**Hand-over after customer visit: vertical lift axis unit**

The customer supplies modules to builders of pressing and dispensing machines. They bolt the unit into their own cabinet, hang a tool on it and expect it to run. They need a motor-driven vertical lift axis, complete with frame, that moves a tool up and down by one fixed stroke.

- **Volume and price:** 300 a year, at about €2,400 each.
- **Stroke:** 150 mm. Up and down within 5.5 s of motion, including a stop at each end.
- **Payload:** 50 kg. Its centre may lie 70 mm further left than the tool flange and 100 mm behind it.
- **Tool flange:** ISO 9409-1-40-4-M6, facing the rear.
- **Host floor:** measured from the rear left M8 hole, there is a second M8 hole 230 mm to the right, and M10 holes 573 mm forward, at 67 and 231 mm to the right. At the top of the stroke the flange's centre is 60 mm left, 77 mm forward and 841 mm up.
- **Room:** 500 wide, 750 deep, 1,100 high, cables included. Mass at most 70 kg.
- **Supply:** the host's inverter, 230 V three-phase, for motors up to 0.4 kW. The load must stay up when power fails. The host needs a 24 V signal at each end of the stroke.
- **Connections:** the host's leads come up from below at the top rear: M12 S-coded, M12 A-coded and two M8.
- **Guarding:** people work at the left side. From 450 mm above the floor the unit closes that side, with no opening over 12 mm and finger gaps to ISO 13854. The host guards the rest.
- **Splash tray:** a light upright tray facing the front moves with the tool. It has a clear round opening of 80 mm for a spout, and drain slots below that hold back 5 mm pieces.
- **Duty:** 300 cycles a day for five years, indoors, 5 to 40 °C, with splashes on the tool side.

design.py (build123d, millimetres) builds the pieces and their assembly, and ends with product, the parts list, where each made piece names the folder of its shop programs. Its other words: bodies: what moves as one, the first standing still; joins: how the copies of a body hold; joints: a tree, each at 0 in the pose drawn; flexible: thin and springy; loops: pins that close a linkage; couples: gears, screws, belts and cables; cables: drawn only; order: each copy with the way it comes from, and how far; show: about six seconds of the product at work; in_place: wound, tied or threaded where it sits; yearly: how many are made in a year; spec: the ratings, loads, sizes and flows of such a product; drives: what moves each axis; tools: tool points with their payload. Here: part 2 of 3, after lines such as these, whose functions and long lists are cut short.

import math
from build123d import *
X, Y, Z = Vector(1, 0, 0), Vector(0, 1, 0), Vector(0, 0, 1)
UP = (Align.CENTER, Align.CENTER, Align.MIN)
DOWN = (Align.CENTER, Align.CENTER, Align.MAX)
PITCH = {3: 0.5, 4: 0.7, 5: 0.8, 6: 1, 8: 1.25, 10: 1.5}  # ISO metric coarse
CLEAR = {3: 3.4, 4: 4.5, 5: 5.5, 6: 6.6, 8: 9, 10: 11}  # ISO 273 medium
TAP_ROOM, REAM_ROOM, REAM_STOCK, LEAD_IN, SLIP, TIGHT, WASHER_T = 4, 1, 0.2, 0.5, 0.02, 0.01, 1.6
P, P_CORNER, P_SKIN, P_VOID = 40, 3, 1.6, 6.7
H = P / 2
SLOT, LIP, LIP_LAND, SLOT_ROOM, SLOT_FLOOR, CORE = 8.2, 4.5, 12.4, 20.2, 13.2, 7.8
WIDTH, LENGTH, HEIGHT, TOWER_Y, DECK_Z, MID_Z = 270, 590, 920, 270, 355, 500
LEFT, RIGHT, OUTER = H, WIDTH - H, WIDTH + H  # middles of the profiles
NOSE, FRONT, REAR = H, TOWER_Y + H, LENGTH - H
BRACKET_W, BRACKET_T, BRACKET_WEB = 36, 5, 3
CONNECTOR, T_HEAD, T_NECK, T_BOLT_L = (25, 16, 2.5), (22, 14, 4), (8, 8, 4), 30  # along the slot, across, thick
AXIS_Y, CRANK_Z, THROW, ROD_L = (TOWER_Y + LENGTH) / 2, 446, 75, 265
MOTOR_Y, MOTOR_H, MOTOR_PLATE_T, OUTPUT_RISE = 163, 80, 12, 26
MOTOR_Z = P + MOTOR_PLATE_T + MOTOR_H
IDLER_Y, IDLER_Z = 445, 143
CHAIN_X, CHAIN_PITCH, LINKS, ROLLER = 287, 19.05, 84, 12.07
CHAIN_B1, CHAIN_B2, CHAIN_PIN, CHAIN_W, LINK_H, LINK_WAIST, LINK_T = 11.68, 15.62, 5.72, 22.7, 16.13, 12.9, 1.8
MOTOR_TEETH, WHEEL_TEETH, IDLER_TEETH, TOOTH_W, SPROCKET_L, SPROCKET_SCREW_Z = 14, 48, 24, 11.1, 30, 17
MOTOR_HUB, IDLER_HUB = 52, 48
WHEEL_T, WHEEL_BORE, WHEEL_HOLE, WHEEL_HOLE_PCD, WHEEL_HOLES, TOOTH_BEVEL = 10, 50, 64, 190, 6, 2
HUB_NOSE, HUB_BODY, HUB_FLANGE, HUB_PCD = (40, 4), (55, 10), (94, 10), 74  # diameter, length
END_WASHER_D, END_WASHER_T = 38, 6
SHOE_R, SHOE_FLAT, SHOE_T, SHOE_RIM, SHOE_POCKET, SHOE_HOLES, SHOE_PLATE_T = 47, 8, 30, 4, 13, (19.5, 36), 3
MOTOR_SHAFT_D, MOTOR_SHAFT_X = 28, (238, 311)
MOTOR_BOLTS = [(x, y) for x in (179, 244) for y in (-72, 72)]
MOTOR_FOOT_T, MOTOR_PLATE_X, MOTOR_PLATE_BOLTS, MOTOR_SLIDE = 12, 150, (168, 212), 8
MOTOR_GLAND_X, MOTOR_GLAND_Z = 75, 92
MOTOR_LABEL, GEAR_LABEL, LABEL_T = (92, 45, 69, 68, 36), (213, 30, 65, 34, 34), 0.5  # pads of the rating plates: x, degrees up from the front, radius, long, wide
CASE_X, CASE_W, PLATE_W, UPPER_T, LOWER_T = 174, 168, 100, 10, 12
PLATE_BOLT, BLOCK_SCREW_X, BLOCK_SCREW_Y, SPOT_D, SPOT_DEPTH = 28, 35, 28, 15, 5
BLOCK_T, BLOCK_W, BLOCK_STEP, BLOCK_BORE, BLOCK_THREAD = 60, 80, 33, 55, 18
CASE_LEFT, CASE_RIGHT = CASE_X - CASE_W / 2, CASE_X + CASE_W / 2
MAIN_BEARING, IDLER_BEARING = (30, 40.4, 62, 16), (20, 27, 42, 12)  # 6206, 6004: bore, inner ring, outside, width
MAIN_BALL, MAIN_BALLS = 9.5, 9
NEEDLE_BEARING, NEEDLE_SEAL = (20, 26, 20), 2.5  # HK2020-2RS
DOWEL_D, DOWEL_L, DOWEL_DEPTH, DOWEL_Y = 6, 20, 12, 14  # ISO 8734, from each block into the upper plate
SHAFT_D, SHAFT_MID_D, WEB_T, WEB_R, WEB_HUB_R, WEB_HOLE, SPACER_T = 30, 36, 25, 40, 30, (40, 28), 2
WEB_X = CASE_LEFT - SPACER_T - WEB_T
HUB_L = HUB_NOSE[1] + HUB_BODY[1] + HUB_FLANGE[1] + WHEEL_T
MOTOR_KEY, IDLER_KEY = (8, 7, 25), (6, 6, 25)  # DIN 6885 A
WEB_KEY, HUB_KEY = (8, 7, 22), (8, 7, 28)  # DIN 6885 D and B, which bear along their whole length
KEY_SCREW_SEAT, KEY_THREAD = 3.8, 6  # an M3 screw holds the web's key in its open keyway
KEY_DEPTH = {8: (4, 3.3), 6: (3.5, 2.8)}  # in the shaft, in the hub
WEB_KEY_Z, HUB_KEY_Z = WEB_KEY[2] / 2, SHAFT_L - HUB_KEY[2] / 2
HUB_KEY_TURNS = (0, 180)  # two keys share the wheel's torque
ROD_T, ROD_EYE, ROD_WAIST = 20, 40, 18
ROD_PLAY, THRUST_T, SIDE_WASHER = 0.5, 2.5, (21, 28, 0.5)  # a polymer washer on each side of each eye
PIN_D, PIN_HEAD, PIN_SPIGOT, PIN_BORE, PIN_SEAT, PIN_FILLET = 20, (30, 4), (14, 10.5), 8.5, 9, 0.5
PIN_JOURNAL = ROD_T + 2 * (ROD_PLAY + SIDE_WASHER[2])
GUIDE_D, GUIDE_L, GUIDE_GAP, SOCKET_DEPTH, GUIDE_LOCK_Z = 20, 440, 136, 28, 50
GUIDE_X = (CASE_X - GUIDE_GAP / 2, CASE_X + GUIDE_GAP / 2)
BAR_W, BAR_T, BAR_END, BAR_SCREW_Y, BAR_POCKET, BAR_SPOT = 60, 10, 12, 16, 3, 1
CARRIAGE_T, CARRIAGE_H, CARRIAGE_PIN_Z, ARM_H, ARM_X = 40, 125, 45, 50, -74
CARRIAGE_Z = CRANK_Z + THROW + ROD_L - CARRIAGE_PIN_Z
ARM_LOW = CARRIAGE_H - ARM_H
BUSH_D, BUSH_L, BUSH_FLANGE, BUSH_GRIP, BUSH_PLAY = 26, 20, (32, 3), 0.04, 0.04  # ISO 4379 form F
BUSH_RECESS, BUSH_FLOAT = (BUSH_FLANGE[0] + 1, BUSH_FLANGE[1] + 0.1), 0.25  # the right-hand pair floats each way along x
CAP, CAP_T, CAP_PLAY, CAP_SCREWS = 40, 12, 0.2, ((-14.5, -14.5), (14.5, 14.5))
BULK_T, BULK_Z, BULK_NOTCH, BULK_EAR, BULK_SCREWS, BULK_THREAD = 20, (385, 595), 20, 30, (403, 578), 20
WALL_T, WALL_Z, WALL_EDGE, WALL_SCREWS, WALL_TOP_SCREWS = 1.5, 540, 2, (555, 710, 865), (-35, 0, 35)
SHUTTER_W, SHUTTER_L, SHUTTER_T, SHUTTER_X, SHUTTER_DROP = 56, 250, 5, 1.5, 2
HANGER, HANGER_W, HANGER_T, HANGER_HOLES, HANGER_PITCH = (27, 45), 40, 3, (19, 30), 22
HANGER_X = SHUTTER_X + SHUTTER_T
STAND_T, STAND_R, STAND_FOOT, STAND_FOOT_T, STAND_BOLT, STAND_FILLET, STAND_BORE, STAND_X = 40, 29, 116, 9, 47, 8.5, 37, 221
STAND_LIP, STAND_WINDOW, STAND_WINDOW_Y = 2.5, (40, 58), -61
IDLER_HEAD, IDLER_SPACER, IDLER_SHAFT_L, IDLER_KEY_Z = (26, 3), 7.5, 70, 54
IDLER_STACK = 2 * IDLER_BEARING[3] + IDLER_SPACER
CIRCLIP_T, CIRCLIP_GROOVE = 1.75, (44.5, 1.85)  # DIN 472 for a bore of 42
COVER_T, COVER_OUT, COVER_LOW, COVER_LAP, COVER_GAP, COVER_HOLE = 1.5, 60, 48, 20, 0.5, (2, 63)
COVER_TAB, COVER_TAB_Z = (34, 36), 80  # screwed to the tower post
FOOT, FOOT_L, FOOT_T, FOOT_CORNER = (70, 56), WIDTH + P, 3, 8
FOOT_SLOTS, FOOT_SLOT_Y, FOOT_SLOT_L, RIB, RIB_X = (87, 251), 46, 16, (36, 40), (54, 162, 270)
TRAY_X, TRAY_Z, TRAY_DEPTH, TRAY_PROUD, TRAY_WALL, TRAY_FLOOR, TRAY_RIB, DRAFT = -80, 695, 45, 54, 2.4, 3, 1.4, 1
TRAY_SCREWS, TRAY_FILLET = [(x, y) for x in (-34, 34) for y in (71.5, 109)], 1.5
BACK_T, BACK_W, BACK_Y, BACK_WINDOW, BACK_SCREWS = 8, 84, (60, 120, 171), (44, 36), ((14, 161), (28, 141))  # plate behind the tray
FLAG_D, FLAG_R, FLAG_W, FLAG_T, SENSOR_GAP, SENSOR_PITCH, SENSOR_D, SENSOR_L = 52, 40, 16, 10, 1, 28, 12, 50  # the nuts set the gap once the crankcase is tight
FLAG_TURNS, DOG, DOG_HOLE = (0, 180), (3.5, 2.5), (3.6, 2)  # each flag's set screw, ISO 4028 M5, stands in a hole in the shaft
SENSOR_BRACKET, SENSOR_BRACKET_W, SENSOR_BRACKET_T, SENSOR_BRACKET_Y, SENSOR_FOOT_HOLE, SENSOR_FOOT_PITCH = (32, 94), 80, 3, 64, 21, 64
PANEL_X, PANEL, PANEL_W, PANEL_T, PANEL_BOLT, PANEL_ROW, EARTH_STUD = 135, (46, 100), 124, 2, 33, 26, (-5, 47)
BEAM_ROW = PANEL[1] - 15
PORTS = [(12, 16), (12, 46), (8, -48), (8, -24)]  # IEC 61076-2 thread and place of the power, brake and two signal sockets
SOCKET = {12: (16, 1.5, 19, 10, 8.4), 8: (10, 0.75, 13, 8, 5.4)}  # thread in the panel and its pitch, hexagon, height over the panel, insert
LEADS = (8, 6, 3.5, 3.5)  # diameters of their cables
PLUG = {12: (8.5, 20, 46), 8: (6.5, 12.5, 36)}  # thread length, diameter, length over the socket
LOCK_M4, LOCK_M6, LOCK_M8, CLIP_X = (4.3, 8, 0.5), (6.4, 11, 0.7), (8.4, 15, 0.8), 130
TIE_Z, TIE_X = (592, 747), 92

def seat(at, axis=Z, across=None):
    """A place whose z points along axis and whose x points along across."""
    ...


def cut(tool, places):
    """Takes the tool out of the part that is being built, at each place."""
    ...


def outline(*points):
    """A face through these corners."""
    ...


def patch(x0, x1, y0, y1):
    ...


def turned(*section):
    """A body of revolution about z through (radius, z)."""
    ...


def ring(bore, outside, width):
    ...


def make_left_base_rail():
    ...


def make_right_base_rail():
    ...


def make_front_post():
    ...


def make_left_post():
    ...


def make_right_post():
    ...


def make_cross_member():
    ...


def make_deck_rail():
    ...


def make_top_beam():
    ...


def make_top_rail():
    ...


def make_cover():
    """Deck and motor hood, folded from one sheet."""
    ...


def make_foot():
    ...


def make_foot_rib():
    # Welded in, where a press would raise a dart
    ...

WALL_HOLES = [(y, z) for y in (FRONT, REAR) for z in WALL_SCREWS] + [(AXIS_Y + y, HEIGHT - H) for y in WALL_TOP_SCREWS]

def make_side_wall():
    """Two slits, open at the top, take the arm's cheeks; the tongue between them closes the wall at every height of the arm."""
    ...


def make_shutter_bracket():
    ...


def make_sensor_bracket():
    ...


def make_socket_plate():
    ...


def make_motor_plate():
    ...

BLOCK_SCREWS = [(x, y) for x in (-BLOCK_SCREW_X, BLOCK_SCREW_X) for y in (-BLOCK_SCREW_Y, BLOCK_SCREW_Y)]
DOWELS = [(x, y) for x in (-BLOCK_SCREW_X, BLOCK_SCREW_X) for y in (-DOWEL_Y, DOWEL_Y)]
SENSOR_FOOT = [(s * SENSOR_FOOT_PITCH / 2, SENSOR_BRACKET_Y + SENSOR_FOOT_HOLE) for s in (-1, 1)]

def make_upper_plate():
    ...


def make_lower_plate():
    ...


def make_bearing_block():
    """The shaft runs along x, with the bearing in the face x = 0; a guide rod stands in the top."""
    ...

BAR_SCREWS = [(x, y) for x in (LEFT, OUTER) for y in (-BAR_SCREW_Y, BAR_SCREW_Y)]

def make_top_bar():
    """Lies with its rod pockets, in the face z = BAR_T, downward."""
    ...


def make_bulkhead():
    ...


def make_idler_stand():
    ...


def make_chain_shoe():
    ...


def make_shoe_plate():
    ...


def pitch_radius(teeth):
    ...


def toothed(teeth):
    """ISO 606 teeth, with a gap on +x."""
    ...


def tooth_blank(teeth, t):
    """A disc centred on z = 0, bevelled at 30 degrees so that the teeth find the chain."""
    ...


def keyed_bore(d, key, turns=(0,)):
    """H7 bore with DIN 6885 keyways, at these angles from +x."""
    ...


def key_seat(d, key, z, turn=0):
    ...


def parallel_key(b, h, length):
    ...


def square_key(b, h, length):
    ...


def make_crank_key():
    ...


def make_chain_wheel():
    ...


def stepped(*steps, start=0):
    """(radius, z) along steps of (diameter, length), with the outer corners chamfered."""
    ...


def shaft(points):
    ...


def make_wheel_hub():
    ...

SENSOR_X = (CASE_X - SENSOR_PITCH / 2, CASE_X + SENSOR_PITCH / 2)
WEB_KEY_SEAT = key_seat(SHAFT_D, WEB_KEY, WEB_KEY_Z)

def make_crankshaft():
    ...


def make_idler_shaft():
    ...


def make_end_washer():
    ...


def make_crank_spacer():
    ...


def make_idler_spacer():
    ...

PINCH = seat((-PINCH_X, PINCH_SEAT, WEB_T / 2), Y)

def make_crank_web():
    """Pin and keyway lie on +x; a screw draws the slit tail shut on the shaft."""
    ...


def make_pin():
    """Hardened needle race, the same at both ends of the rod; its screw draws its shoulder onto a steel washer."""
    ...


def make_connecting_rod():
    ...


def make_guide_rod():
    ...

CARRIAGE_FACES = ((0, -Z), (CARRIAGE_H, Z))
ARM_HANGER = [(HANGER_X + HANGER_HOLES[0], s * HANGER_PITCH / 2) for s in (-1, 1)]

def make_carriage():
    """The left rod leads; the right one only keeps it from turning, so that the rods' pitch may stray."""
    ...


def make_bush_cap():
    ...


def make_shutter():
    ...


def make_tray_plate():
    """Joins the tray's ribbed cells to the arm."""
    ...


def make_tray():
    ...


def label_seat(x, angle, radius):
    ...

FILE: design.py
def make_gearmotor():
    """Foot-mounted helical gearmotor along x: fan cowl over the brake, finned stator, flange, gearhead with its raised output."""
    fin_x, fin_r, box_x, box_w, box_top = (45, 168), 68, 95, 80, 112
    with BuildPart() as motor:
        with BuildSketch() as half:
            Polygon((-50, 0), (244, 0), (244, 64), (195, 64), (195, 66), (fin_x[1], 66), (fin_x[1], 58), (fin_x[0], 58), (fin_x[0], 69), (-50, 69), align=None)
            fillet(half.vertices().sort_by_distance((-50, 69, 0))[0], 14)
            fillet(half.vertices().sort_by_distance((244, 64, 0))[0], 6)
        revolve(axis=Axis.X)
        with Locations(seat((244, 0, OUTPUT_RISE), X)):
            Cone(35, 30, 22, align=UP)
        with Locations(seat((MOTOR_SHAFT_X[0], 0, OUTPUT_RISE), X)):
            Cylinder(MOTOR_SHAFT_D / 2 + 0.03, 40, align=UP, mode=Mode.SUBTRACT)
        with BuildSketch(Plane.YZ.offset(fin_x[0])):
            with PolarLocations(fin_r - 6, 32):
                Rectangle(12, 3)
        extrude(amount=fin_x[1] - fin_x[0])
        for label in (MOTOR_LABEL, GEAR_LABEL):
            with Locations(label_seat(*label[:3])):
                Box(*label[3:], 12, align=DOWN)
        with BuildSketch(Plane.YZ.offset(169)):
            add(patch(-84, 84, -MOTOR_H, MOTOR_FOOT_T - MOTOR_H))
        extrude(amount=87)
        with BuildSketch(Plane.YZ.offset(172)):
            Polygon((-54, -MOTOR_H), (54, -MOTOR_H), (46, -30), (-46, -30), align=None)
        extrude(amount=62)
        with BuildSketch(Plane.XY.offset(MOTOR_FOOT_T - MOTOR_H)):
            with Locations(*MOTOR_BOLTS):
                Circle(9)
        extrude(amount=2 * MOTOR_H, mode=Mode.SUBTRACT)
        with Locations(*MOTOR_BOLTS):
            Hole(CLEAR[8] / 2)
        for z0, z1, w in ((50, box_top - 8, box_w), (box_top - 8, box_top, box_w + 4)):  # terminal box and lid
            with BuildSketch(Plane.XY.offset(z0)):
                with Locations((box_x, 0)):
                    RectangleRounded(w + 10, w - 16, 6)
            extrude(amount=z1 - z0)
        for way in (-Y, Y):  # cable glands
            with BuildSketch(Plane(seat(Vector(MOTOR_GLAND_X, 0, MOTOR_GLAND_Z), way))):
                RegularPolygon(10, 6)
            extrude(amount=50)
        with BuildSketch(Plane.YZ.offset(-50)):  # air inlet
            with PolarLocations(34, 16):
                SlotOverall(32, 5)
        extrude(amount=3, mode=Mode.SUBTRACT)
    return motor.part


def rating_plate(pad_l, pad_w):
    """Blank, with the heads of its two rivets."""
    with BuildPart() as plate:
        with BuildSketch():
            RectangleRounded(pad_l - 2, pad_w - 2, 2)
        extrude(amount=LABEL_T)
        with Locations(Z * LABEL_T), GridLocations(pad_l - 8, 0, 2, 1):
            Cone(1.8, 0.9, 1, align=UP)
    return plate.part


MOTOR_KEY_Z = CHAIN_X - TOOTH_W / 2 + SPROCKET_L / 2 - MOTOR_SHAFT_X[0]


def make_gearmotor_shaft():
    with BuildPart() as output:
        add(shaft(stepped((MOTOR_SHAFT_D - SLIP, MOTOR_SHAFT_X[1] - MOTOR_SHAFT_X[0]))))
        cut(parallel_key(*MOTOR_KEY), [key_seat(MOTOR_SHAFT_D, MOTOR_KEY, MOTOR_KEY_Z)])
    return output.part


def sprocket(teeth, d, key, hub):
    """The hub points along -z."""
    disc, bore = toothed(teeth), keyed_bore(d, key)
    with BuildPart() as wheel:
        extrude(disc, amount=TOOTH_W / 2, both=True)
        add(tooth_blank(teeth, TOOTH_W), mode=Mode.INTERSECT)
        Cylinder(hub / 2, SPROCKET_L - TOOTH_W / 2, align=DOWN)
        extrude(bore, amount=SPROCKET_L, both=True, mode=Mode.SUBTRACT)
        with Locations(seat(Z * -SPROCKET_SCREW_Z, X), seat(Z * -SPROCKET_SCREW_Z, Y)):
            Cylinder(3, hub / 2 + 1, align=UP, mode=Mode.SUBTRACT)
    return wheel.part


def make_motor_sprocket():
    return sprocket(MOTOR_TEETH, MOTOR_SHAFT_D, MOTOR_KEY, MOTOR_HUB)


def make_idler_sprocket():
    return sprocket(IDLER_TEETH, IDLER_BEARING[0], IDLER_KEY, IDLER_HUB)


def chain_runs(shoe_z):
    """For wheel, motor sprocket, shoe and idler: centre, radius, heading in, turn a pitch, pitches round it, pitches to the next."""
    wheels = [(Vector(AXIS_Y, CRANK_Z), pitch_radius(WHEEL_TEETH)), (Vector(MOTOR_Y, MOTOR_Z + OUTPUT_RISE), pitch_radius(MOTOR_TEETH)),
              (Vector(FRONT, shoe_z), -SHOE_R - LINK_H / 2 - 0.5), (Vector(IDLER_Y, IDLER_Z), pitch_radius(IDLER_TEETH))]
    straights = []
    for (a, ra), (b, rb) in zip(wheels, wheels[1:] + wheels[:1]):
        lean = math.asin((ra - rb) / (b - a).length)
        straights.append((math.atan2(b.Y - a.Y, b.X - a.X) + lean, (b - a).length * math.cos(lean) / CHAIN_PITCH))
    runs = []
    for k, (centre, r) in enumerate(wheels):
        step, heading = 2 * math.asin(CHAIN_PITCH / 2 / r), straights[k - 1][0]
        runs.append((centre, r, heading, step, (math.copysign(1, r) * (straights[k][0] - heading)) % math.tau / abs(step), straights[k][1]))
    return runs


def shoe_height(low=70, high=160):
    """The shoe is raised until the chain is taut."""
    while high - low > 1e-4:
        middle = (low + high) / 2
        low, high = (middle, high) if sum(run[4] + run[5] for run in chain_runs(middle)) < LINKS else (low, middle)
    return low


def chain_pins():
    """Every pin's place, with one on top of the large wheel, and for each wheel the way to one of its gaps."""
    runs, pins, gaps = chain_runs(SHOE_Z), [], []
    s = (math.pi - runs[0][2]) / runs[0][3] % 1
    for centre, r, heading, step, round_it, straight in runs:
        gaps.append(Vector(0, math.sin(heading + s * step), -math.cos(heading + s * step)))
        while s < round_it + straight:
            a = heading + min(s, round_it) * step
            pins.append(centre + Vector(math.sin(a), -math.cos(a)) * r + Vector(math.cos(a), math.sin(a)) * max(s - round_it, 0) * CHAIN_PITCH)
            s += 1
        s -= round_it + straight
    return pins, gaps


SHOE_Z = shoe_height()
CHAIN_PINS, (_, MOTOR_GAP, _, IDLER_GAP) = chain_pins()
LINK_PLACES = [seat((p + q) / 2, Z, q - p) for p, q in zip(CHAIN_PINS, CHAIN_PINS[1:] + CHAIN_PINS[:1])]


def links(inside, t, pin, length, bore, places):
    with BuildPart() as link:
        with BuildSketch(Plane.XY.offset(inside / 2), Plane.XY.offset(-inside / 2 - t)):
            SlotCenterToCenter(CHAIN_PITCH, LINK_H)
            with GridLocations(0, LINK_WAIST + 2 * CHAIN_PITCH, 1, 2):
                Circle(CHAIN_PITCH, mode=Mode.SUBTRACT)
        extrude(amount=t)
        with GridLocations(CHAIN_PITCH, 0, 2, 1):
            Cylinder(pin / 2, length)
            if bore:
                Hole(bore / 2)
    return [link.part.solid().moved(place) for place in places]


def make_chain():
    inner = links(CHAIN_B1, (CHAIN_B2 - CHAIN_B1) / 2, ROLLER, CHAIN_B1, CHAIN_PIN + 0.12, LINK_PLACES[::2])
    outer = links(CHAIN_B2 + 0.1, LINK_T, CHAIN_PIN, CHAIN_W, 0, LINK_PLACES[1::2])
    return Part(Compound(inner + outer).wrapped)


def corner_bracket(size):
    """Die-cast, legs along x and y, with a web at each side."""
    with BuildPart() as bracket:
        with BuildSketch():
            Polygon((0, 0), (size, 0), (size, BRACKET_T + 3), (BRACKET_T + 3, size), (0, size), align=None)
        extrude(amount=BRACKET_W / 2, both=True)
        with Locations((BRACKET_T, BRACKET_T)):
            Box(size, size, BRACKET_W - 2 * BRACKET_WEB, align=(Align.MIN, Align.MIN, Align.CENTER), mode=Mode.SUBTRACT)
        with Locations(*[seat(a * far, b) for a, b in ((X, Y), (Y, X)) for far in range(P // 2, size, P)]):
            Cylinder(CLEAR[8] / 2, BRACKET_T, align=UP, mode=Mode.SUBTRACT)
    return bracket.part


def make_small_bracket():
    return corner_bracket(P - 1)


def make_large_bracket():
    return corner_bracket(2 * P - 1)


def make_guide_bush():
    """The flange stands on z = 0."""
    with BuildPart() as bush:
        add(shaft(stepped((BUSH_D + BUSH_GRIP, BUSH_L - BUSH_FLANGE[1]), BUSH_FLANGE, start=BUSH_FLANGE[1] - BUSH_L)))  # s6
        Hole((GUIDE_D + BUSH_PLAY) / 2)
        chamfer(bush.edges().filter_by(GeomType.CIRCLE).group_by(SortBy.RADIUS)[0], LEAD_IN)
    return bush.part


def make_grease_nipple():
    with BuildPart() as nipple:
        with BuildSketch():
            RegularPolygon(3.5, 6, major_radius=False)
        extrude(amount=3)
        Cylinder(3, 6, align=DOWN)
        with Locations(Z * 3):
            CounterSinkHole(1, 2.75, counter_sink_angle=120)
    return nipple.part


def make_main_bearing_inner():
    bore, split, outside, width = MAIN_BEARING
    with BuildPart() as inner:
        Cylinder(split / 2, width, align=UP)
        Hole(bore / 2)
        with Locations(Z * width / 2), PolarLocations((bore + outside) / 4, MAIN_BALLS):
            Sphere(MAIN_BALL / 2)
    return inner.part


def make_main_bearing_outer():
    """With its seals, and the balls' raceway."""
    bore, split, outside, width = MAIN_BEARING
    with BuildPart() as outer:
        Cylinder(outside / 2, width, align=UP)
        Hole(split / 2 + 0.05)
        with Locations(Z * width / 2):
            Torus((bore + outside) / 4, MAIN_BALL / 2 + 0.03, mode=Mode.SUBTRACT)
    return outer.part


def make_needle_cup():
    bore, outside, width = NEEDLE_BEARING
    with BuildPart() as cup:
        Cylinder(outside / 2, width)
        fillet(cup.edges().filter_by(GeomType.CIRCLE), 0.8)
        Cylinder(outside / 2 - 1, width - 2, mode=Mode.SUBTRACT)
        Hole(bore / 2 + 0.4)
    return cup.part


def make_needles():
    middle, room = NEEDLE_BEARING[0] / 2 + 1, NEEDLE_BEARING[2] - 2 - 2 * NEEDLE_SEAL
    with BuildPart() as cage:
        Cylinder(middle + 0.5, room - 0.2)
        Hole(middle - 0.4)
        with PolarLocations(middle, 26):
            Cylinder(0.99, room - 1.4)
    return cage.part


def make_needle_seal():
    """Lies inside the cup's rim, at z = 0. Its lip is drawn free; the pin spreads it."""
    lip, cup = NEEDLE_BEARING[0] / 2 - 0.3, NEEDLE_BEARING[1] / 2 - 1
    return turned((lip, 0), (cup, 0), (cup, NEEDLE_SEAL), (cup - 1.2, NEEDLE_SEAL), (cup - 1.2, 1), (lip, 0.4))


def make_circlip():
    outer = CIRCLIP_GROOVE[0] / 2
    with BuildPart() as clip:
        with BuildSketch():
            Circle(outer)
            with Locations((-0.8, 0)):
                Circle(outer - 3.3, mode=Mode.SUBTRACT)
            with PolarLocations(outer - 3.3, 2, 161, 38, endpoint=True):  # lugs for the pliers
                Circle(2.6)
                Circle(1.25, mode=Mode.SUBTRACT)
            add(patch(-outer, 0, -3.5, 3.5), mode=Mode.SUBTRACT)
        extrude(amount=CIRCLIP_T)
    return clip.part


def screw(head, d, length, key, depth):
    """head: its section from the shank outward and up; a hexagon socket in the top."""
    top = head[-1][1]
    with BuildPart() as body:
        add(turned((0, -length), (d / 2 - 0.6, -length), (d / 2, 0.6 - length), *head, (0, top)))
        with BuildSketch(Plane.XY.offset(top)):
            RegularPolygon(key / 2, 6, major_radius=False)
        extrude(amount=-depth, mode=Mode.SUBTRACT)
    return body.part


def cap_screw(d, length):
    r, key = {3: (2.75, 2.5), 6: (5, 5), 8: (6.5, 6), 10: (8, 8)}[d]  # ISO 4762
    return screw([(d / 2, 0), (r, 0), (r, 0.9 * d), (r - 0.1 * d, d)], d, length, key, 0.55 * d)


def button_screw(d, length):
    r, k, key = {4: (3.8, 2.2, 2.5), 6: (5.25, 3.3, 4), 8: (7, 4.4, 5)}[d]  # ISO 7380
    with BuildPart() as body:
        with BuildSketch(Plane.XZ):
            with BuildLine():
                Polyline((0.45 * r, k), (0, k), (0, -length), (d / 2 - 0.6, -length), (d / 2, 0.6 - length), (d / 2, 0), (r, 0), (r, 0.15 * k))
                ThreePointArc((r, 0.15 * k), (0.78 * r, 0.66 * k), (0.45 * r, k))
            make_face()
        revolve(axis=Axis.Z)
        with BuildSketch(Plane.XY.offset(k)):
            RegularPolygon(key / 2, 6, major_radius=False)
        extrude(amount=-0.6 * k, mode=Mode.SUBTRACT)
    return body.part


def sunk_screw(d, length):
    return screw([(d / 2, -0.62 * d), (1.12 * d, 0)], d, length, {5: 3, 6: 4, 8: 5}[d], 0.4 * d)  # ISO 10642


def set_screw(d, length):
    return screw([(d / 2, 0)], d, length, d / 2, min(0.58 * d, length / 2))  # ISO 4026


def dog_screw(d, length):
    shank = set_screw(d, length - DOG[1])
    with BuildPart() as body:  # ISO 4028
        add(shank)
        with Locations(Z * -length):
            Cylinder(DOG[0] / 2, DOG[1], align=UP)
    return body.part


def slot_nut(d):
    """Its shoulders bear on the lips at z = 0; the slot runs along x."""
    half = [(3.9, 1.2), (3.9, 0), (6.75, 0), (6.75, -4), (4.35, -6.4)]
    with BuildPart() as nut:
        with BuildSketch(Plane.YZ.offset(-8)):
            add(outline(*half, *[(-y, z) for y, z in half[::-1]]))
        extrude(amount=22)
        with Locations((11.65, 0, -5.95)):
            Sphere(1.75)  # sprung against the slot's floor, it keeps the nut where it is set
        Hole(d / 2)
    return nut.part


def make_t_bolt():
    """Slid in from the slot's end; head and square neck can't turn in it."""
    with BuildPart() as bolt:
        Box(*T_HEAD, align=DOWN)
        Box(*T_NECK, align=UP)
        Cylinder(4, T_BOLT_L, align=UP)
        chamfer(bolt.edges().sort_by(Axis.Z)[-1], 0.6)
    return bolt.part


def make_connector_plate():
    """Spreads an end screw's pull over the lips at z = 0."""
    with BuildPart() as plate:
        with BuildSketch():
            RectangleRounded(*CONNECTOR[:2], 1)
        extrude(amount=CONNECTOR[2])
        Hole(4.2)
    return plate.part


def hex_nut(d, flats, height, flange=0, collar=0):
    with BuildPart() as nut:
        with BuildSketch():
            RegularPolygon(flats / 2, 6, major_radius=False)
        extrude(amount=height)
        if flange:
            add(turned((0, 0), (flange / 2, 0), (flange / 2, 1.2), (flats / 2 - 0.5, 2.4), (0, 2.4)))
        if collar:
            Cylinder(0.44 * flats, height + collar, align=UP)
        Hole(d / 2)
    return nut.part


def make_sensor():
    with BuildPart() as sensor:
        add(shaft(stepped((SENSOR_D, SENSOR_L - 5), (8, 5))))
    return sensor.part


def feed_through(d):
    """Its flange stands on z = 0. The unit's plug screws into its female side on top, the host's onto its pins below."""
    barrel, _, flats, top, insert = SOCKET[d]
    reach, low = PLUG[d][0] + 0.5, -top - d
    with BuildPart() as socket:
        with BuildSketch():
            RegularPolygon(flats / 2, 6, major_radius=False)
        extrude(amount=barrel / 4)
        add(shaft(stepped((d, d), (barrel, 2 * top), start=low)))
        with BuildSketch(Plane.XY.offset(top)):
            Circle(d / 2)
            Circle(insert / 2, mode=Mode.SUBTRACT)
            with Locations((0, insert / 2)):
                Rectangle(0.9, 1.2)  # keyway
        extrude(amount=-reach, mode=Mode.SUBTRACT)
        with BuildSketch(Plane.XY.offset(low)):
            Circle(insert / 2 + 0.15)
            with PolarLocations(0.32 * insert, 4 if d == 12 else 3, 45):
                Circle(0.5, mode=Mode.SUBTRACT)
        extrude(amount=reach, mode=Mode.SUBTRACT)
    return socket.part


def plug(d, lead):
    """Its knurled ring sits on the socket at z = 0. The pins are left off"""
    (reach, outside, length), cup = PLUG[d], SOCKET[d][4] / 2 + 0.15
    with BuildPart() as body:
        add(shaft(stepped((d, reach), (outside - 3, length / 5), (outside - 1, length * 3 / 5), (outside - 3, length / 5), start=-reach)))
        with BuildSketch():
            Circle(outside / 2)
            with PolarLocations(outside / 2, 16):
                Rectangle(0.7, 0.7, mode=Mode.SUBTRACT)
        extrude(amount=length / 8)
        with BuildSketch():
            Circle(cup)
            with Locations((0, cup)):
                Rectangle(0.7, 1, mode=Mode.SUBTRACT)  # key
        extrude(amount=-reach, mode=Mode.SUBTRACT)
        with Locations(Z * length):
            Hole(lead / 2, 12)
    return body.part


def lock_washer(bore, outside, t):
    with BuildPart() as washer:
        with BuildSketch():
            Circle(0.4 * outside)
            with PolarLocations(0.42 * outside, 12):
                Rectangle(0.15 * outside, 0.15 * outside)
        extrude(amount=t)
        Hole(bore / 2)
    return washer.part


RING_TERMINAL_BARE_HOLE = 4.3  # hole in the palm
RING_TERMINAL_BARE_B = 8  # palm width
RING_TERMINAL_BARE_T = 1.6  # palm thickness
RING_TERMINAL_BARE_L = 18  # length overall
RING_TERMINAL_BARE_TUBE = 4.2  # tube diameter
RING_TERMINAL_BARE_INNER = 2.6  # tube bore
RING_TERMINAL_BARE_BARREL = 7  # tube length for the crimp


def make_ring_terminal_bare_lug():
    end = RING_TERMINAL_BARE_L - RING_TERMINAL_BARE_B / 2
    with BuildPart() as lug:
        with BuildSketch():
            Circle(RING_TERMINAL_BARE_B / 2)
            with Locations((RING_TERMINAL_BARE_B / 4, 0)):
                Rectangle(RING_TERMINAL_BARE_B / 2 + 0.2, RING_TERMINAL_BARE_B)
            Circle(RING_TERMINAL_BARE_HOLE / 2, mode=Mode.SUBTRACT)
        extrude(amount=RING_TERMINAL_BARE_T)
        with BuildSketch(Plane.YZ.offset(RING_TERMINAL_BARE_B / 2)):  # the flat palm opens into the tube
            with Locations((0, RING_TERMINAL_BARE_T / 2)):
                RectangleRounded(RING_TERMINAL_BARE_B, RING_TERMINAL_BARE_T, 0.2 * RING_TERMINAL_BARE_T)
        with BuildSketch(Plane.YZ.offset(end - RING_TERMINAL_BARE_BARREL)):
            with Locations((0, RING_TERMINAL_BARE_TUBE / 2)):
                RectangleRounded(RING_TERMINAL_BARE_TUBE, RING_TERMINAL_BARE_TUBE, RING_TERMINAL_BARE_TUBE / 2 - 0.02)  # as good as round
        loft()
        with BuildSketch(Plane.YZ.offset(end - RING_TERMINAL_BARE_BARREL)):
            with Locations((0, RING_TERMINAL_BARE_TUBE / 2)):
                Circle(RING_TERMINAL_BARE_TUBE / 2)
        extrude(amount=RING_TERMINAL_BARE_BARREL)
        with BuildSketch(Plane.YZ.offset(end)):
            with Locations((0, RING_TERMINAL_BARE_TUBE / 2)):
                Circle(RING_TERMINAL_BARE_INNER / 2)
        extrude(amount=-RING_TERMINAL_BARE_BARREL, mode=Mode.SUBTRACT)
        with Locations((end - RING_TERMINAL_BARE_BARREL + 1.3, 0, RING_TERMINAL_BARE_TUBE)):
            Cylinder(0.8, RING_TERMINAL_BARE_TUBE, mode=Mode.SUBTRACT)  # to see that the wire is home
    return lug.part


P_CLIP_D = 12  # diameter of the cable, pipe or hose that it holds
P_CLIP_W = 15  # width of the steel band
P_CLIP_T = 1  # thickness of the band
P_CLIP_LINER = 1.8  # thickness of the rubber under the band
P_CLIP_BEND = 1.5  # inner radius of the upper leg's bend
P_CLIP_HOLE = 6.4  # screw hole
P_CLIP_HX = 15.0  # from the bundle's axis to the screw
P_CLIP_END = 22.5  # from the bundle's axis to the legs' end
P_CLIP_RUN = 6.25  # straight rubber on the lower leg
P_CLIP_ARC = 288  # how far the rubber goes round the loop
P_CLIP_WIDE = 17.4  # width over the rubber


def make_p_clip_band():
    r, b = P_CLIP_D / 2 + P_CLIP_LINER + P_CLIP_T / 2, P_CLIP_BEND + P_CLIP_T / 2  # to the middle of the band: the loop, the upper leg's bend
    zl, zu = r + P_CLIP_T / 2, 1.5 * P_CLIP_T + 0.2
    fall = math.asin((zl - zu - b) / (r + b))
    xb = (r + b) * math.cos(fall)
    deg = math.degrees(fall)
    with BuildPart() as band:
        with BuildLine(Plane.XZ) as path:
            Line((P_CLIP_END, P_CLIP_T / 2), (0, P_CLIP_T / 2))
            CenterArc((0, zl), r, -90, -270 - deg)
            CenterArc((xb, zu + b), b, 180 - deg, 90 + deg)
            Line((xb, zu), (P_CLIP_END, zu))
        with BuildSketch(Plane(origin=(P_CLIP_END, 0, P_CLIP_T / 2), x_dir=(0, 1, 0), z_dir=(-1, 0, 0))):
            Rectangle(P_CLIP_W, P_CLIP_T)
        sweep(path=path.line)
        with Locations((P_CLIP_HX, 0)):
            Cylinder(P_CLIP_HOLE / 2, 10, mode=Mode.SUBTRACT)
        fillet(band.edges().filter_by(Axis.Z).group_by(Axis.X)[-1], 0.4 * P_CLIP_W)  # the legs' rounded ends
    return band.part


def make_p_clip_liner():
    r = P_CLIP_D / 2 + P_CLIP_LINER  # the band's inside
    zl = r + P_CLIP_T
    with BuildPart() as liner:
        with BuildSketch(Plane.YZ) as channel:  # a channel that grips the band's edges
            with Locations((0, (P_CLIP_T + P_CLIP_LINER - 0.8) / 2)):
                Rectangle(P_CLIP_WIDE, P_CLIP_T + P_CLIP_LINER + 0.8)
            with Locations((0, P_CLIP_T / 2)):
                Rectangle(P_CLIP_W + 0.1, P_CLIP_T + 0.1, mode=Mode.SUBTRACT)
            with Locations((0, -0.5)):
                Rectangle(P_CLIP_W - 4, 1.2, mode=Mode.SUBTRACT)
        extrude(amount=P_CLIP_RUN)
        revolve(channel.sketch, axis=Axis((0, 0, zl), (0, 1, 0)), revolution_arc=P_CLIP_ARC)
        split(bisect_by=Plane.XY)  # the screw presses the lips flat on the face below
    return liner.part


def make_cable_tie():
    with BuildPart() as tie:
        with BuildSketch():
            RectangleRounded(P + 2.6, P + 2.6, P_CORNER + 1.3)
            RectangleRounded(P, P, P_CORNER, mode=Mode.SUBTRACT)
        extrude(amount=2.4, both=True)
        with Locations((-H - 2.8, -12)):
            Box(5.6, 8, 7.9)
    return tie.part


# ---------------------------------------------------------------- places
CROSS = [(NOSE, H), (FRONT, H), (REAR, H), (NOSE, DECK_Z - H), (FRONT, DECK_Z - H), (REAR, DECK_Z - H), (FRONT, MID_Z - H), (REAR, MID_Z - H)]
TOWER = list(enumerate((FRONT, REAR), 1))

POSTS = {"Front post-1": (LEFT, NOSE), "Front post-2": (RIGHT, NOSE), **{f"{side} post-{k}": (x, y) for side, x in (("Left", LEFT), ("Right", RIGHT)) for k, y in TOWER}}


def butt(middle, way, along=Z):
    """Behind the lips of the profile with this middle, whose slot runs along."""
    return seat(Vector(middle) + way * (LIP - H), way, along)


# Connector plates on button screws in the ends of members, which slide in the slot of the next profile: (member, place)
CONNECTORS = [(f"Cross member-{k}", butt((x, y, z), way, Y if z == H else Z)) for k, (y, z) in enumerate(CROSS, 1) for x, way in ((LEFT, -X), (RIGHT, X))]
CONNECTORS += [(f"Deck rail-{k}", butt((x, y, DECK_Z - H), way)) for k, x in ((1, LEFT), (2, RIGHT)) for y, way in ((NOSE, -Y), (FRONT, Y))]
CONNECTORS += [(f"Top beam-{k}", butt((LEFT, y, HEIGHT - H), -X)) for k, y in TOWER]
CONNECTORS += [(post, butt((x, y, H), -Z, Y)) for post, (x, y) in POSTS.items()]
END_SCREWS = [(member, place * Pos(Z * CONNECTOR[2])) for member, place in CONNECTORS]

# Cap screws across one profile into the end of the next
CROSS_SCREWS = [("top", seat((RIGHT, y, HEIGHT - H + CORE))) for y in (FRONT, REAR)]
CROSS_SCREWS += [(tag, seat(Vector(x, y, z) + way * CORE, way)) for y, way in ((FRONT, -Y), (REAR, Y))
                 for tag, x, z in [("left rail", LEFT, HEIGHT - H), ("top", OUTER, HEIGHT - H), *[("bulkhead", LEFT, z) for z in BULK_SCREWS]]]

# Corner brackets: (stage, size, corner, (way of a leg, the profile under it) twice)
CORNERS = [("deck", P, (LEFT, TOWER_Y, DECK_Z + COVER_T), (-Y, "Deck rail-1"), (Z, "Left post-1")),
           ("deck", 2 * P, (RIGHT, TOWER_Y, DECK_Z + COVER_T), (-Y, "Deck rail-2"), (Z, "Right post-1")),
           ("floor", P, (P, P, H), (X, "Cross member-1"), (Y, "Left base rail-1"))]
CORNERS += [("base", P, (WIDTH, y, P), (X, "Right base rail-1"), (Z, post)) for y, post in ((NOSE, "Front post-2"), (FRONT, "Right post-1"), (REAR, "Right post-2"))]
CORNERS += [("box", P, (x, P, DECK_Z - P), (Y, f"Deck rail-{k}"), (-Z, f"Front post-{k}")) for k, x in ((1, LEFT), (2, RIGHT))]
CORNERS += [(stage, size, (x, y, z), (way, beam), (-Z, f"{side} post-{k}")) for k, y in TOWER for side, x, way in (("Left", P, X), ("Right", WIDTH - P, -X))
            for stage, size, z, beam in (("middle", P, MID_Z - P, f"Cross member-{6 + k}"), ("top", 2 * P, HEIGHT - P, f"Top beam-{k}"))]


def slot_way(member):
    """The end from which nuts slide into a member's slots."""
    return Z if "post" in member else -Y if "rail" in member else X


def in_slot(member, at, out, along=None):
    return member, seat(Vector(at) - out * LIP, out, along or slot_way(member))


SMALL_BRACKETS, LARGE_BRACKETS, BRACKET_SCREWS, DECK_SCREWS, NUTS_M8 = [], [], [], [], []
for stage, size, corner, first, second in CORNERS:
    (SMALL_BRACKETS if size == P else LARGE_BRACKETS).append((stage, seat(corner, first[0].cross(second[0]), first[0])))
    for (way, member), out in ((first, second[0]), (second, first[0])):
        for far in range(P // 2, size, P):
            spot, on_cover = Vector(corner) + way * far, stage == "deck" and "rail" in member
            (DECK_SCREWS if on_cover else BRACKET_SCREWS).append((stage, seat(spot + out * BRACKET_T, out)))
            NUTS_M8.append(in_slot(member, spot - out * (COVER_T if on_cover else 0), out))
NUTS_M8 += [in_slot("Right base rail-1", (RIGHT, IDLER_Y + s * STAND_BOLT, P), Z) for s in (-1, 1)]
NUTS_M8 += [in_slot(f"Top rail-{1 + (x > LEFT)}", (x, AXIS_Y + y, HEIGHT), Z) for x, y in BAR_SCREWS]

SHELF = Vector(PANEL_X, LENGTH - P, HEIGHT - H - BEAM_ROW)  # the socket plate's outer corner
SOCKETS = [seat(SHELF + (x, -PANEL_ROW, PANEL_T)) for _, x in PORTS]
PLUGS = [place * Pos(Z * SOCKET[d][3]) for place, (d, _) in zip(SOCKETS, PORTS)]
SOCKET_NUTS = [place * seat(Z * -PANEL_T, -Z) for place in SOCKETS]
STUD, BONDING = seat(SHELF + (EARTH_STUD[0], 0, EARTH_STUD[1]), -Y, -Z), seat(SHELF + (0, -PANEL_T, BEAM_ROW), -Y)
LUG = STUD * Pos(Z * (PANEL_T + LOCK_M4[2]))
CLIP, CLIP_R, CLIP_T = Vector(CLIP_X, TOWER_Y, HEIGHT - H), P_CLIP_D / 2 + P_CLIP_LINER + P_CLIP_T, 2 * P_CLIP_T + 0.2
NUTS_M8 += [in_slot("Top beam-2", (PANEL_X + s * PANEL_BOLT, LENGTH - P, HEIGHT - H), -Y) for s in (-1, 1)]
SHEET_SCREWS = [seat((-WALL_T, y, z), -X) for y, z in WALL_HOLES] + [seat((LEFT, TOWER_Y - COVER_T, COVER_TAB_Z), -Y)]
NUTS_M6 = [in_slot(f"Left post-{k}", (0, y, z), -X) for k, y in TOWER for z in WALL_SCREWS]
NUTS_M6 += [in_slot("Top rail-1", (0, AXIS_Y + y, HEIGHT - H), -X) for y in WALL_TOP_SCREWS]
NUTS_M6 += [in_slot("Right post-1", (WIDTH, FRONT, SHOE_Z + z), X, way) for z, way in zip(SHOE_HOLES, (-Z, Z))]
NUTS_M6 += [in_slot("Left post-1", (LEFT, TOWER_Y, COVER_TAB_Z), -Y), in_slot("Top beam-1", CLIP + X * P_CLIP_HX, -Y)]

# T-bolts of the three plates: (plate, its thickness, cross member, x)
PLATE_STUDS = [("motor", MOTOR_PLATE_T, k, x) for k in (1, 2) for x in MOTOR_PLATE_BOLTS]
PLATE_STUDS += [(plate, t, k, CASE_X + s * PLATE_BOLT) for plate, t, members in (("lower", LOWER_T, (5, 6)), ("upper", UPPER_T, (7, 8))) for k in members for s in (-1, 1)]
T_BOLTS = [in_slot(f"Cross member-{k}", (x, CROSS[k - 1][0], CROSS[k - 1][1] + H), Z) for plate, t, k, x in PLATE_STUDS]
FLANGE_NUTS = [(plate, seat((x, CROSS[k - 1][0], CROSS[k - 1][1] + H + t))) for plate, t, k, x in PLATE_STUDS]


def on_crank(x, z=0):
    return seat((x, AXIS_Y, CRANK_Z + z), X, Z)


def on_motor(x, way=X):
    return seat((x, MOTOR_Y, MOTOR_Z + OUTPUT_RISE), way, MOTOR_GAP)


def on_idler(x):
    return seat((x, IDLER_Y, IDLER_Z), X, IDLER_GAP)


def set_screws(hub, d, key, length):
    """One on the key and one on the shaft."""
    return [hub * seat(X * (d / 2 - KEY_DEPTH[key[0]][0] + key[1] + length), X), hub * seat(Y * ((d - SLIP) / 2 + length), Y)]


CARRIAGE, TRAY = Vector(0, AXIS_Y, CARRIAGE_Z), seat((TRAY_X, AXIS_Y - CARRIAGE_T / 2 - BACK_T, TRAY_Z), -Y)
PIN_Z, PIN_X, ROD_X = (THROW, THROW + ROD_L), WEB_X - THRUST_T - PIN_JOURNAL - PIN_HEAD[1], WEB_X - THRUST_T - (PIN_JOURNAL + ROD_T) / 2
MAIN_X, IDLER_X = (CASE_LEFT, CASE_RIGHT - MAIN_BEARING[3]), (STAND_X + STAND_LIP, STAND_X + STAND_LIP + IDLER_BEARING[3] + IDLER_SPACER)
SENSOR_Y = AXIS_Y + FLAG_R + SENSOR_GAP
FLAGS = [on_crank(x - FLAG_T / 2) * Rot(0, 0, turn - 90) for x, turn in zip(SENSOR_X, FLAG_TURNS)]

CAPS = [seat(CARRIAGE + (x, 0, z)) for z in (0, CARRIAGE_H - CAP_T) for x in GUIDE_X]


def make_flag():
    with BuildPart() as flag:
        with BuildSketch():
            add(patch(0, 2 * FLAG_R, -FLAG_W / 2, FLAG_W / 2))
            Circle(FLAG_R, mode=Mode.INTERSECT)
            Circle(FLAG_D / 2)
            Circle(SHAFT_MID_D / 2 + 0.25, mode=Mode.SUBTRACT)
        extrude(amount=FLAG_T)
        with Locations(seat(Z * FLAG_T / 2, Y)):
            Cylinder(2.5, FLAG_D, align=UP, mode=Mode.SUBTRACT)  # M5 set screw
    return flag.part


if __name__ == "__main__":
    front_post, left_post, right_post, cross_member = make_front_post(), make_left_post(), make_right_post(), make_cross_member()
    deck_rail, top_beam, top_rail, foot_rib = make_deck_rail(), make_top_beam(), make_top_rail(), make_foot_rib()
    small_bracket, large_bracket, t_bolt, tie = make_small_bracket(), make_large_bracket(), make_t_bolt(), make_cable_tie()
    block, pin, guide_rod, bush, cap, flag = make_bearing_block(), make_pin(), make_guide_rod(), make_guide_bush(), make_bush_cap(), make_flag()
    needle_cup, needles, sensor, thrust_washer = make_needle_cup(), make_needles(), make_sensor(), ring(15, 28, THRUST_T)
    needle_seal, side_washer, nipple, connector = make_needle_seal(), ring(*SIDE_WASHER), make_grease_nipple(), make_connector_plate()
    main_inner, main_outer = make_main_bearing_inner(), make_main_bearing_outer()
    idler_inner, idler_outer = ring(*IDLER_BEARING[:2], IDLER_BEARING[3]), ring(IDLER_BEARING[1] + 0.1, *IDLER_BEARING[2:])
    nut_m8, nut_m6, flange_nut, sensor_nut = slot_nut(8), slot_nut(6), hex_nut(8, 13, 8, 17.9), hex_nut(SENSOR_D, 17, 4)
    m8x12, m8x16, m8x18, m8x20 = [button_screw(8, length) for length in (12, 16, 18, 20)]
    m6x12, m6x14, m6x16, m4x8, m4x20 = [button_screw(*size) for size in ((6, 12), (6, 14), (6, 16), (4, 8), (4, 20))]
    cap_m8x20, cap_m8x25, cap_m8x45, cap_m6x30 = [cap_screw(*size) for size in ((8, 20), (8, 25), (8, 45), (6, 30))]
    sunk_m8x25, sunk_m8x50, sunk_m6x20, sunk_m5x16 = [sunk_screw(*size) for size in ((8, 25), (8, 50), (6, 20), (5, 16))]
    set_m8x30, set_m6x8, dog_m5x10 = set_screw(8, 30), set_screw(6, 8), dog_screw(5, 10)
    washer_m8, washer_m6, wide_washer, cover_washer = ring(8.4, 16, WASHER_T), ring(6.4, 12, WASHER_T), ring(6.4, 18, WASHER_T), lock_washer(*LOCK_M8)
    lock_nut, earth_washer, signal_socket, signal_plug = hex_nut(5, 8, 4.7, collar=1.5), lock_washer(*LOCK_M4), feed_through(8), plug(8, LEADS[2])
    large_nut, small_nut = hex_nut(SOCKET[12][0], 19, 2.8), hex_nut(SOCKET[8][0], 12, 2)
    idler_spacer, hub_key, dowel = make_idler_spacer(), square_key(*HUB_KEY), shaft(stepped((DOWEL_D + TIGHT, DOWEL_L)))
    assembly = Compound(children=[
        seat((LEFT, 0, H), Y) * make_left_base_rail(),  # Left base rail-1
        seat((RIGHT, 0, H), Y) * make_right_base_rail(),  # Right base rail-1
        *[seat((x, NOSE, P)) * front_post for x in (LEFT, RIGHT)],  # Front post
        *[seat((LEFT, y, P), Z, way) * left_post for y, way in ((FRONT, X), (REAR, -X))],  # Left post
        *[seat((RIGHT, y, P)) * right_post for y in (FRONT, REAR)],  # Right post
        *[seat((P, y, z), X) * cross_member for y, z in CROSS],  # Cross member
        *[seat((x, P, DECK_Z - H), Y) * deck_rail for x in (LEFT, RIGHT)],  # Deck rail
        *[seat((P, y, HEIGHT - H), X) * top_beam for y in (FRONT, REAR)],  # Top beam
        *[seat((x, TOWER_Y + P, HEIGHT - H), Y) * top_rail for x in (LEFT, OUTER)],  # Top rail
        *[place * connector for _, place in CONNECTORS],  # Connector plate
        *[place * m8x20 for _, place in END_SCREWS],  # End screw
        *[place * cap_m8x45 for _, place in CROSS_SCREWS],  # Cross screw
        *[place * small_bracket for _, place in SMALL_BRACKETS],  # Small bracket
        *[place * large_bracket for _, place in LARGE_BRACKETS],  # Large bracket
        *[place * m8x16 for _, place in BRACKET_SCREWS],  # Bracket screw
        *[place * m8x18 for _, place in DECK_SCREWS],  # Deck screw
        *[place * nut_m8 for _, place in NUTS_M8],  # Slot nut M8
        *[place * nut_m6 for _, place in NUTS_M6],  # Slot nut M6
        *[place * t_bolt for _, place in T_BOLTS],  # T bolt
        *[place * flange_nut for _, place in FLANGE_NUTS],  # Flange nut
        Location() * make_cover(),  # Cover-1
        *[seat((x, NOSE, DECK_Z + COVER_T)) * cover_washer for x in (LEFT, RIGHT)],  # Cover washer
        *[seat((x, NOSE, DECK_Z + COVER_T + LOCK_M8[2])) * m8x12 for x in (LEFT, RIGHT)],  # Cover screw
        Location() * make_foot(),  # Foot-1
        *[seat((x + FOOT_T / 2, -FOOT_T, FOOT_T), -X, -Y) * foot_rib for x in RIB_X],  # Foot rib
        *[seat((x, -FOOT_T, H), -Y) * m8x16 for x in (LEFT, RIGHT, OUTER)],  # Foot screw
        seat((0, MOTOR_Y, P)) * make_motor_plate(),  # Motor plate-1
        seat((0, MOTOR_Y, MOTOR_Z)) * make_gearmotor(),  # Gearmotor-1
        seat((0, MOTOR_Y, MOTOR_Z)) * label_seat(*MOTOR_LABEL[:3]) * rating_plate(*MOTOR_LABEL[3:]),  # Motor rating plate-1
        seat((0, MOTOR_Y, MOTOR_Z)) * label_seat(*GEAR_LABEL[:3]) * rating_plate(*GEAR_LABEL[3:]),  # Gear rating plate-1
        *[seat((x, MOTOR_Y + y, MOTOR_Z - MOTOR_H + MOTOR_FOOT_T)) * washer_m8 for x, y in MOTOR_BOLTS],  # Motor washer
        *[seat((x, MOTOR_Y + y, MOTOR_Z - MOTOR_H + MOTOR_FOOT_T + WASHER_T)) * cap_m8x25 for x, y in MOTOR_BOLTS],  # Motor screw
        on_motor(MOTOR_SHAFT_X[0]) * make_gearmotor_shaft(),  # Gearmotor shaft-1
        on_motor(MOTOR_SHAFT_X[0]) * key_seat(MOTOR_SHAFT_D, MOTOR_KEY, MOTOR_KEY_Z) * parallel_key(*MOTOR_KEY),  # Motor key-1
        on_motor(CHAIN_X, -X) * make_motor_sprocket(),  # Motor sprocket-1
        *[place * set_m6x8 for place in set_screws(on_motor(CHAIN_X + SPROCKET_SCREW_Z, -X), MOTOR_SHAFT_D, MOTOR_KEY, 8)],  # Sprocket set screw
        seat((STAND_X, IDLER_Y, IDLER_Z), X) * make_idler_stand(),  # Idler stand-1
        *[seat((RIGHT, IDLER_Y + s * STAND_BOLT, P + STAND_FOOT_T)) * cap_m8x20 for s in (-1, 1)],  # Stand screw
        *[on_idler(x) * idler_inner for x in IDLER_X],  # Idler bearing inner
        *[on_idler(x) * idler_outer for x in IDLER_X],  # Idler bearing outer
        on_idler(IDLER_X[0]) * make_idler_shaft(),  # Idler shaft-1
        *[on_idler(x + IDLER_BEARING[3]) * idler_spacer for x in IDLER_X],  # Idler spacer
        on_idler(IDLER_X[0] + IDLER_STACK) * make_circlip(),  # Circlip-1
        on_idler(IDLER_X[0]) * key_seat(IDLER_BEARING[0], IDLER_KEY, IDLER_KEY_Z) * parallel_key(*IDLER_KEY),  # Idler key-1
        on_idler(CHAIN_X) * make_idler_sprocket(),  # Idler sprocket-1
        *[place * set_m6x8 for place in set_screws(on_idler(CHAIN_X - SPROCKET_SCREW_Z), IDLER_BEARING[0], IDLER_KEY, 8)],  # Sprocket set screw
        seat((WIDTH, FRONT, SHOE_Z), X) * make_chain_shoe(),  # Chain shoe-1
        seat((WIDTH + SHOE_T - SHOE_POCKET, FRONT, SHOE_Z), X) * make_shoe_plate(),  # Shoe plate-1
        *[seat((WIDTH + SHOE_T - SHOE_POCKET + SHOE_PLATE_T, FRONT, SHOE_Z + z), X) * cap_m6x30 for z in SHOE_HOLES],  # Shoe screw
        seat(X * CHAIN_X, X) * make_chain(),  # Chain-1
        seat((CASE_X, AXIS_Y, DECK_Z + LOWER_T), -Z, -X) * make_lower_plate(),  # Lower plate-1
        seat((CASE_X, AXIS_Y, MID_Z)) * make_upper_plate(),  # Upper plate-1
        *[seat((x, AXIS_Y, CRANK_Z), Z, way) * block for x, way in ((CASE_LEFT, X), (CASE_RIGHT, -X))],  # Bearing block
        *[seat((CASE_X + x, AXIS_Y + y, MID_Z - DOWEL_DEPTH)) * dowel for x, y in DOWELS],  # Dowel
        *[seat((CASE_X + x, AXIS_Y + y, DECK_Z + SPOT_DEPTH), -Z) * m8x20 for x, y in BLOCK_SCREWS],  # Block screw
        *[seat((CASE_X + x, AXIS_Y + y, MID_Z + UPPER_T - SPOT_DEPTH)) * m8x20 for x, y in BLOCK_SCREWS],  # Block screw
        *[on_crank(x) * main_inner for x in MAIN_X],  # Main bearing inner
        *[on_crank(x) * main_outer for x in MAIN_X],  # Main bearing outer
        on_crank(WEB_X) * make_crankshaft(),  # Crankshaft-1
        *[on_crank(WEB_X) * key_seat(SHAFT_D, HUB_KEY, HUB_KEY_Z, turn) * hub_key for turn in HUB_KEY_TURNS],  # Hub key
        on_crank(CASE_RIGHT) * make_wheel_hub(),  # Wheel hub-1
        on_crank(CHAIN_X) * make_chain_wheel(),  # Chain wheel-1
        *[on_crank(CASE_RIGHT + HUB_NOSE[1] + HUB_BODY[1]) * place * Rot(180, 0, 0) * cap_m8x20 for place in PolarLocations(HUB_PCD / 2, WHEEL_HOLES)],  # Wheel screw
        on_crank(CASE_RIGHT + HUB_L) * make_end_washer(),  # End washer-1
        on_crank(CASE_RIGHT + HUB_L + END_WASHER_T) * sunk_m8x25,  # Shaft screw-1
        on_crank(WEB_X + WEB_T) * make_crank_spacer(),  # Crank spacer-1
        on_crank(WEB_X) * WEB_KEY_SEAT * make_crank_key(),  # Crank key-1
        on_crank(WEB_X) * WEB_KEY_SEAT * Pos(Z * KEY_SCREW_SEAT) * cap_screw(3, 8),  # Key screw-1
        on_crank(WEB_X) * make_crank_web(),  # Crank web-1
        on_crank(WEB_X) * PINCH * cap_screw(10, 30),  # Pinch screw-1
        *[on_crank(PIN_X, z) * pin for z in PIN_Z],  # Pin
        *[seat((PIN_X, AXIS_Y, CRANK_Z + z), -X) * sunk_m8x50 for z in PIN_Z],  # Pin screw
        *[on_crank(WEB_X - THRUST_T, z) * thrust_washer for z in PIN_Z],  # Thrust washer
        *[on_crank(ROD_X + x, z) * side_washer for x in (-ROD_PLAY - SIDE_WASHER[2], ROD_T + ROD_PLAY) for z in PIN_Z],  # Side washer
        seat((ROD_X + ROD_T, AXIS_Y, CRANK_Z + THROW), -X, Z) * make_connecting_rod(),  # Connecting rod-1
        *[on_crank(ROD_X + ROD_T / 2, z) * needle_cup for z in PIN_Z],  # Needle cup
        *[on_crank(ROD_X + ROD_T / 2, z) * needles for z in PIN_Z],  # Needles
        *[seat((ROD_X + x, AXIS_Y, CRANK_Z + z), way) * needle_seal for z in PIN_Z for x, way in ((1, X), (ROD_T - 1, -X))],  # Needle seal
        *[seat((x, AXIS_Y, HEIGHT + BAR_POCKET - GUIDE_L)) * guide_rod for x in GUIDE_X],  # Guide rod
        *[seat(Vector(x, AXIS_Y, CRANK_Z + GUIDE_LOCK_Z) + way * (BLOCK_W / 2), way) * set_m8x30 for x, way in zip(GUIDE_X, (-Y, Y))],  # Guide set screw
        seat((0, AXIS_Y, HEIGHT + BAR_T), -Z) * make_top_bar(),  # Top bar-1
        *[seat((x, AXIS_Y + y, HEIGHT + BAR_T - BAR_SPOT)) * m8x20 for x, y in BAR_SCREWS],  # Bar screw
        *[seat((x, AXIS_Y, HEIGHT + BAR_T)) * sunk_m8x25 for x in GUIDE_X],  # Guide screw
        seat(CARRIAGE) * make_carriage(),  # Carriage-1
        *[seat(CARRIAGE + (x, 0, z) - way * (CAP_T + BUSH_RECESS[1]), way) * bush for z, way in CARRIAGE_FACES for x in GUIDE_X],  # Guide bush
        *[place * cap for place in CAPS],  # Bush cap
        *[seat(CARRIAGE + (x + u, v, z), way) * m4x20 for z, way in CARRIAGE_FACES for x in GUIDE_X for u, v in CAP_SCREWS],  # Cap screw
        *[place * seat((0, -CAP / 2, CAP_T / 2), -Y) * m4x8 for place in CAPS],  # Oil screw
        *[seat(CARRIAGE + (x, -CARRIAGE_T / 2, CARRIAGE_H / 2), -Y) * nipple for x in GUIDE_X],  # Grease nipple
        seat(CARRIAGE + (HANGER_X, 0, ARM_LOW), Y) * make_shutter_bracket(),  # Shutter bracket-1
        *[seat(CARRIAGE + (x, y, ARM_LOW - HANGER_T), -Z) * m6x16 for x, y in ARM_HANGER],  # Hanger screw
        seat(CARRIAGE + (HANGER_X, 0, ARM_LOW - SHUTTER_DROP), -X, -Y) * make_shutter(),  # Shutter-1
        *[seat(CARRIAGE + (SHUTTER_X, y, ARM_LOW - HANGER_HOLES[1]), -X) * sunk_m5x16 for _, y in ARM_HANGER],  # Shutter screw
        *[seat(CARRIAGE + (HANGER_X + HANGER_T, y, ARM_LOW - HANGER_HOLES[1]), X) * lock_nut for _, y in ARM_HANGER],  # Shutter nut
        TRAY * Pos(Z * -BACK_T) * make_tray_plate(),  # Tray plate-1
        *[TRAY * Pos(at) * sunk_m6x20 for at in BACK_SCREWS],  # Arm screw
        TRAY * make_tray(),  # Tray-1
        *[TRAY * Pos(x, y, TRAY_FLOOR) * washer_m6 for x, y in TRAY_SCREWS],  # Tray washer
        *[TRAY * Pos(x, y, TRAY_FLOOR + WASHER_T) * m6x12 for x, y in TRAY_SCREWS],  # Tray screw
        seat((LEFT - BULK_T / 2, AXIS_Y, BULK_Z[0]), X) * make_bulkhead(),  # Bulkhead-1
        seat((-WALL_T, AXIS_Y, WALL_Z), X) * make_side_wall(),  # Side wall-1
        *[place * wide_washer for place in SHEET_SCREWS],  # Wall washer
        *[place * Pos(Z * WASHER_T) * m6x14 for place in SHEET_SCREWS],  # Wall screw
        *[place * flag for place in FLAGS],  # Flag
        *[place * seat((0, SHAFT_MID_D / 2 - DOG_HOLE[1] + 10, FLAG_T / 2), Y) * dog_m5x10 for place in FLAGS],  # Flag set screw
        seat((CASE_X, AXIS_Y + SENSOR_BRACKET_Y, DECK_Z + LOWER_T), X) * make_sensor_bracket(),  # Sensor bracket-1
        *[seat((CASE_X + x, AXIS_Y + y, DECK_Z + LOWER_T + SENSOR_BRACKET_T)) * m6x12 for x, y in SENSOR_FOOT],  # Sensor bracket screw
        *[seat((x, SENSOR_Y, CRANK_Z), Y) * sensor for x in SENSOR_X],  # Sensor
        *[seat((x, AXIS_Y + SENSOR_BRACKET_Y + y, CRANK_Z), way, Z) * sensor_nut for y, way in ((0, -Y), (SENSOR_BRACKET_T, Y)) for x in SENSOR_X],  # Sensor nut
        seat(SHELF, -X, -Y) * make_socket_plate(),  # Socket plate-1
        *[BONDING * Pos(X * s * PANEL_BOLT) * m8x12 for s in (-1, 1)],  # Plate screw
        BONDING * lock_washer(*LOCK_M6),  # Bonding washer-1
        BONDING * Pos(Z * LOCK_M6[2]) * button_screw(6, 30),  # Bonding screw-1
        STUD * shaft(stepped((4, 12))),  # Earth stud-1
        LUG * make_ring_terminal_bare_lug(),  # Earth lug-1
        *[LUG * Pos(Z * z) * earth_washer for z in (-LOCK_M4[2], RING_TERMINAL_BARE_T)],  # Lock washer
        LUG * Pos(Z * (RING_TERMINAL_BARE_T + LOCK_M4[2])) * hex_nut(4, 7, 3.2),  # Earth nut-1
        SOCKETS[0] * feed_through(12),  # Power socket-1
        SOCKETS[1] * feed_through(12),  # Brake socket-1
        *[place * signal_socket for place in SOCKETS[2:]],  # Signal socket
        *[place * large_nut for place in SOCKET_NUTS[:2]],  # Large socket nut
        *[place * small_nut for place in SOCKET_NUTS[2:]],  # Small socket nut
        PLUGS[0] * plug(12, LEADS[0]),  # Power plug-1
        PLUGS[1] * plug(12, LEADS[1]),  # Brake plug-1
        *[place * signal_plug for place in PLUGS[2:]],  # Signal plug
        seat(CLIP, -Y) * make_p_clip_band(),  # Cable clip-1
        seat(CLIP, -Y) * make_p_clip_liner(),  # Clip liner-1
        seat(CLIP + (P_CLIP_HX, -CLIP_T, 0), -Y) * washer_m6,  # Clip washer-1
        seat(CLIP + (P_CLIP_HX, -CLIP_T - WASHER_T, 0), -Y) * m6x14,  # Clip screw-1
        *[seat((RIGHT, FRONT, z)) * tie for z in TIE_Z],  # Cable tie
        seat((TIE_X, FRONT, MID_Z - H), -X) * tie,  # Cable tie-3
    ])


# ---------------------------------------------------------------- product
def made(material, finish, *names):
    return {name: {"folder": name.lower().replace(" ", "_"), "material": material, "finish": finish} for name in names}


def standard(size, *names, finish="zinc steel"):
    return {name: {"bought": size, "finish": finish} for name in names}


def unit(name, material, finish, grams, *threads):
    return {"bought": name, "material": material, "finish": finish, "grams": grams, **({"threads": list(threads)} if threads else {})}


def thread(d, start, end, male=False, pitch=None):
    return {"male": male, "d": d, "pitch": pitch or PITCH[d], "from": list(start), "to": list(end)}


def hub_threads(bore, hub):
    return [thread(6, way * (hub / 2) - Z * SPROCKET_SCREW_Z, way * (bore / 2) - Z * SPROCKET_SCREW_Z) for way in (X, Y)]


def socket_threads(d):
    barrel, pitch, _, top, _ = SOCKET[d]
    return [thread(barrel, Z * 0, Z * -top, True, pitch), thread(d, Z * top, Z * (top - PLUG[d][0] - 0.5), pitch=1)]
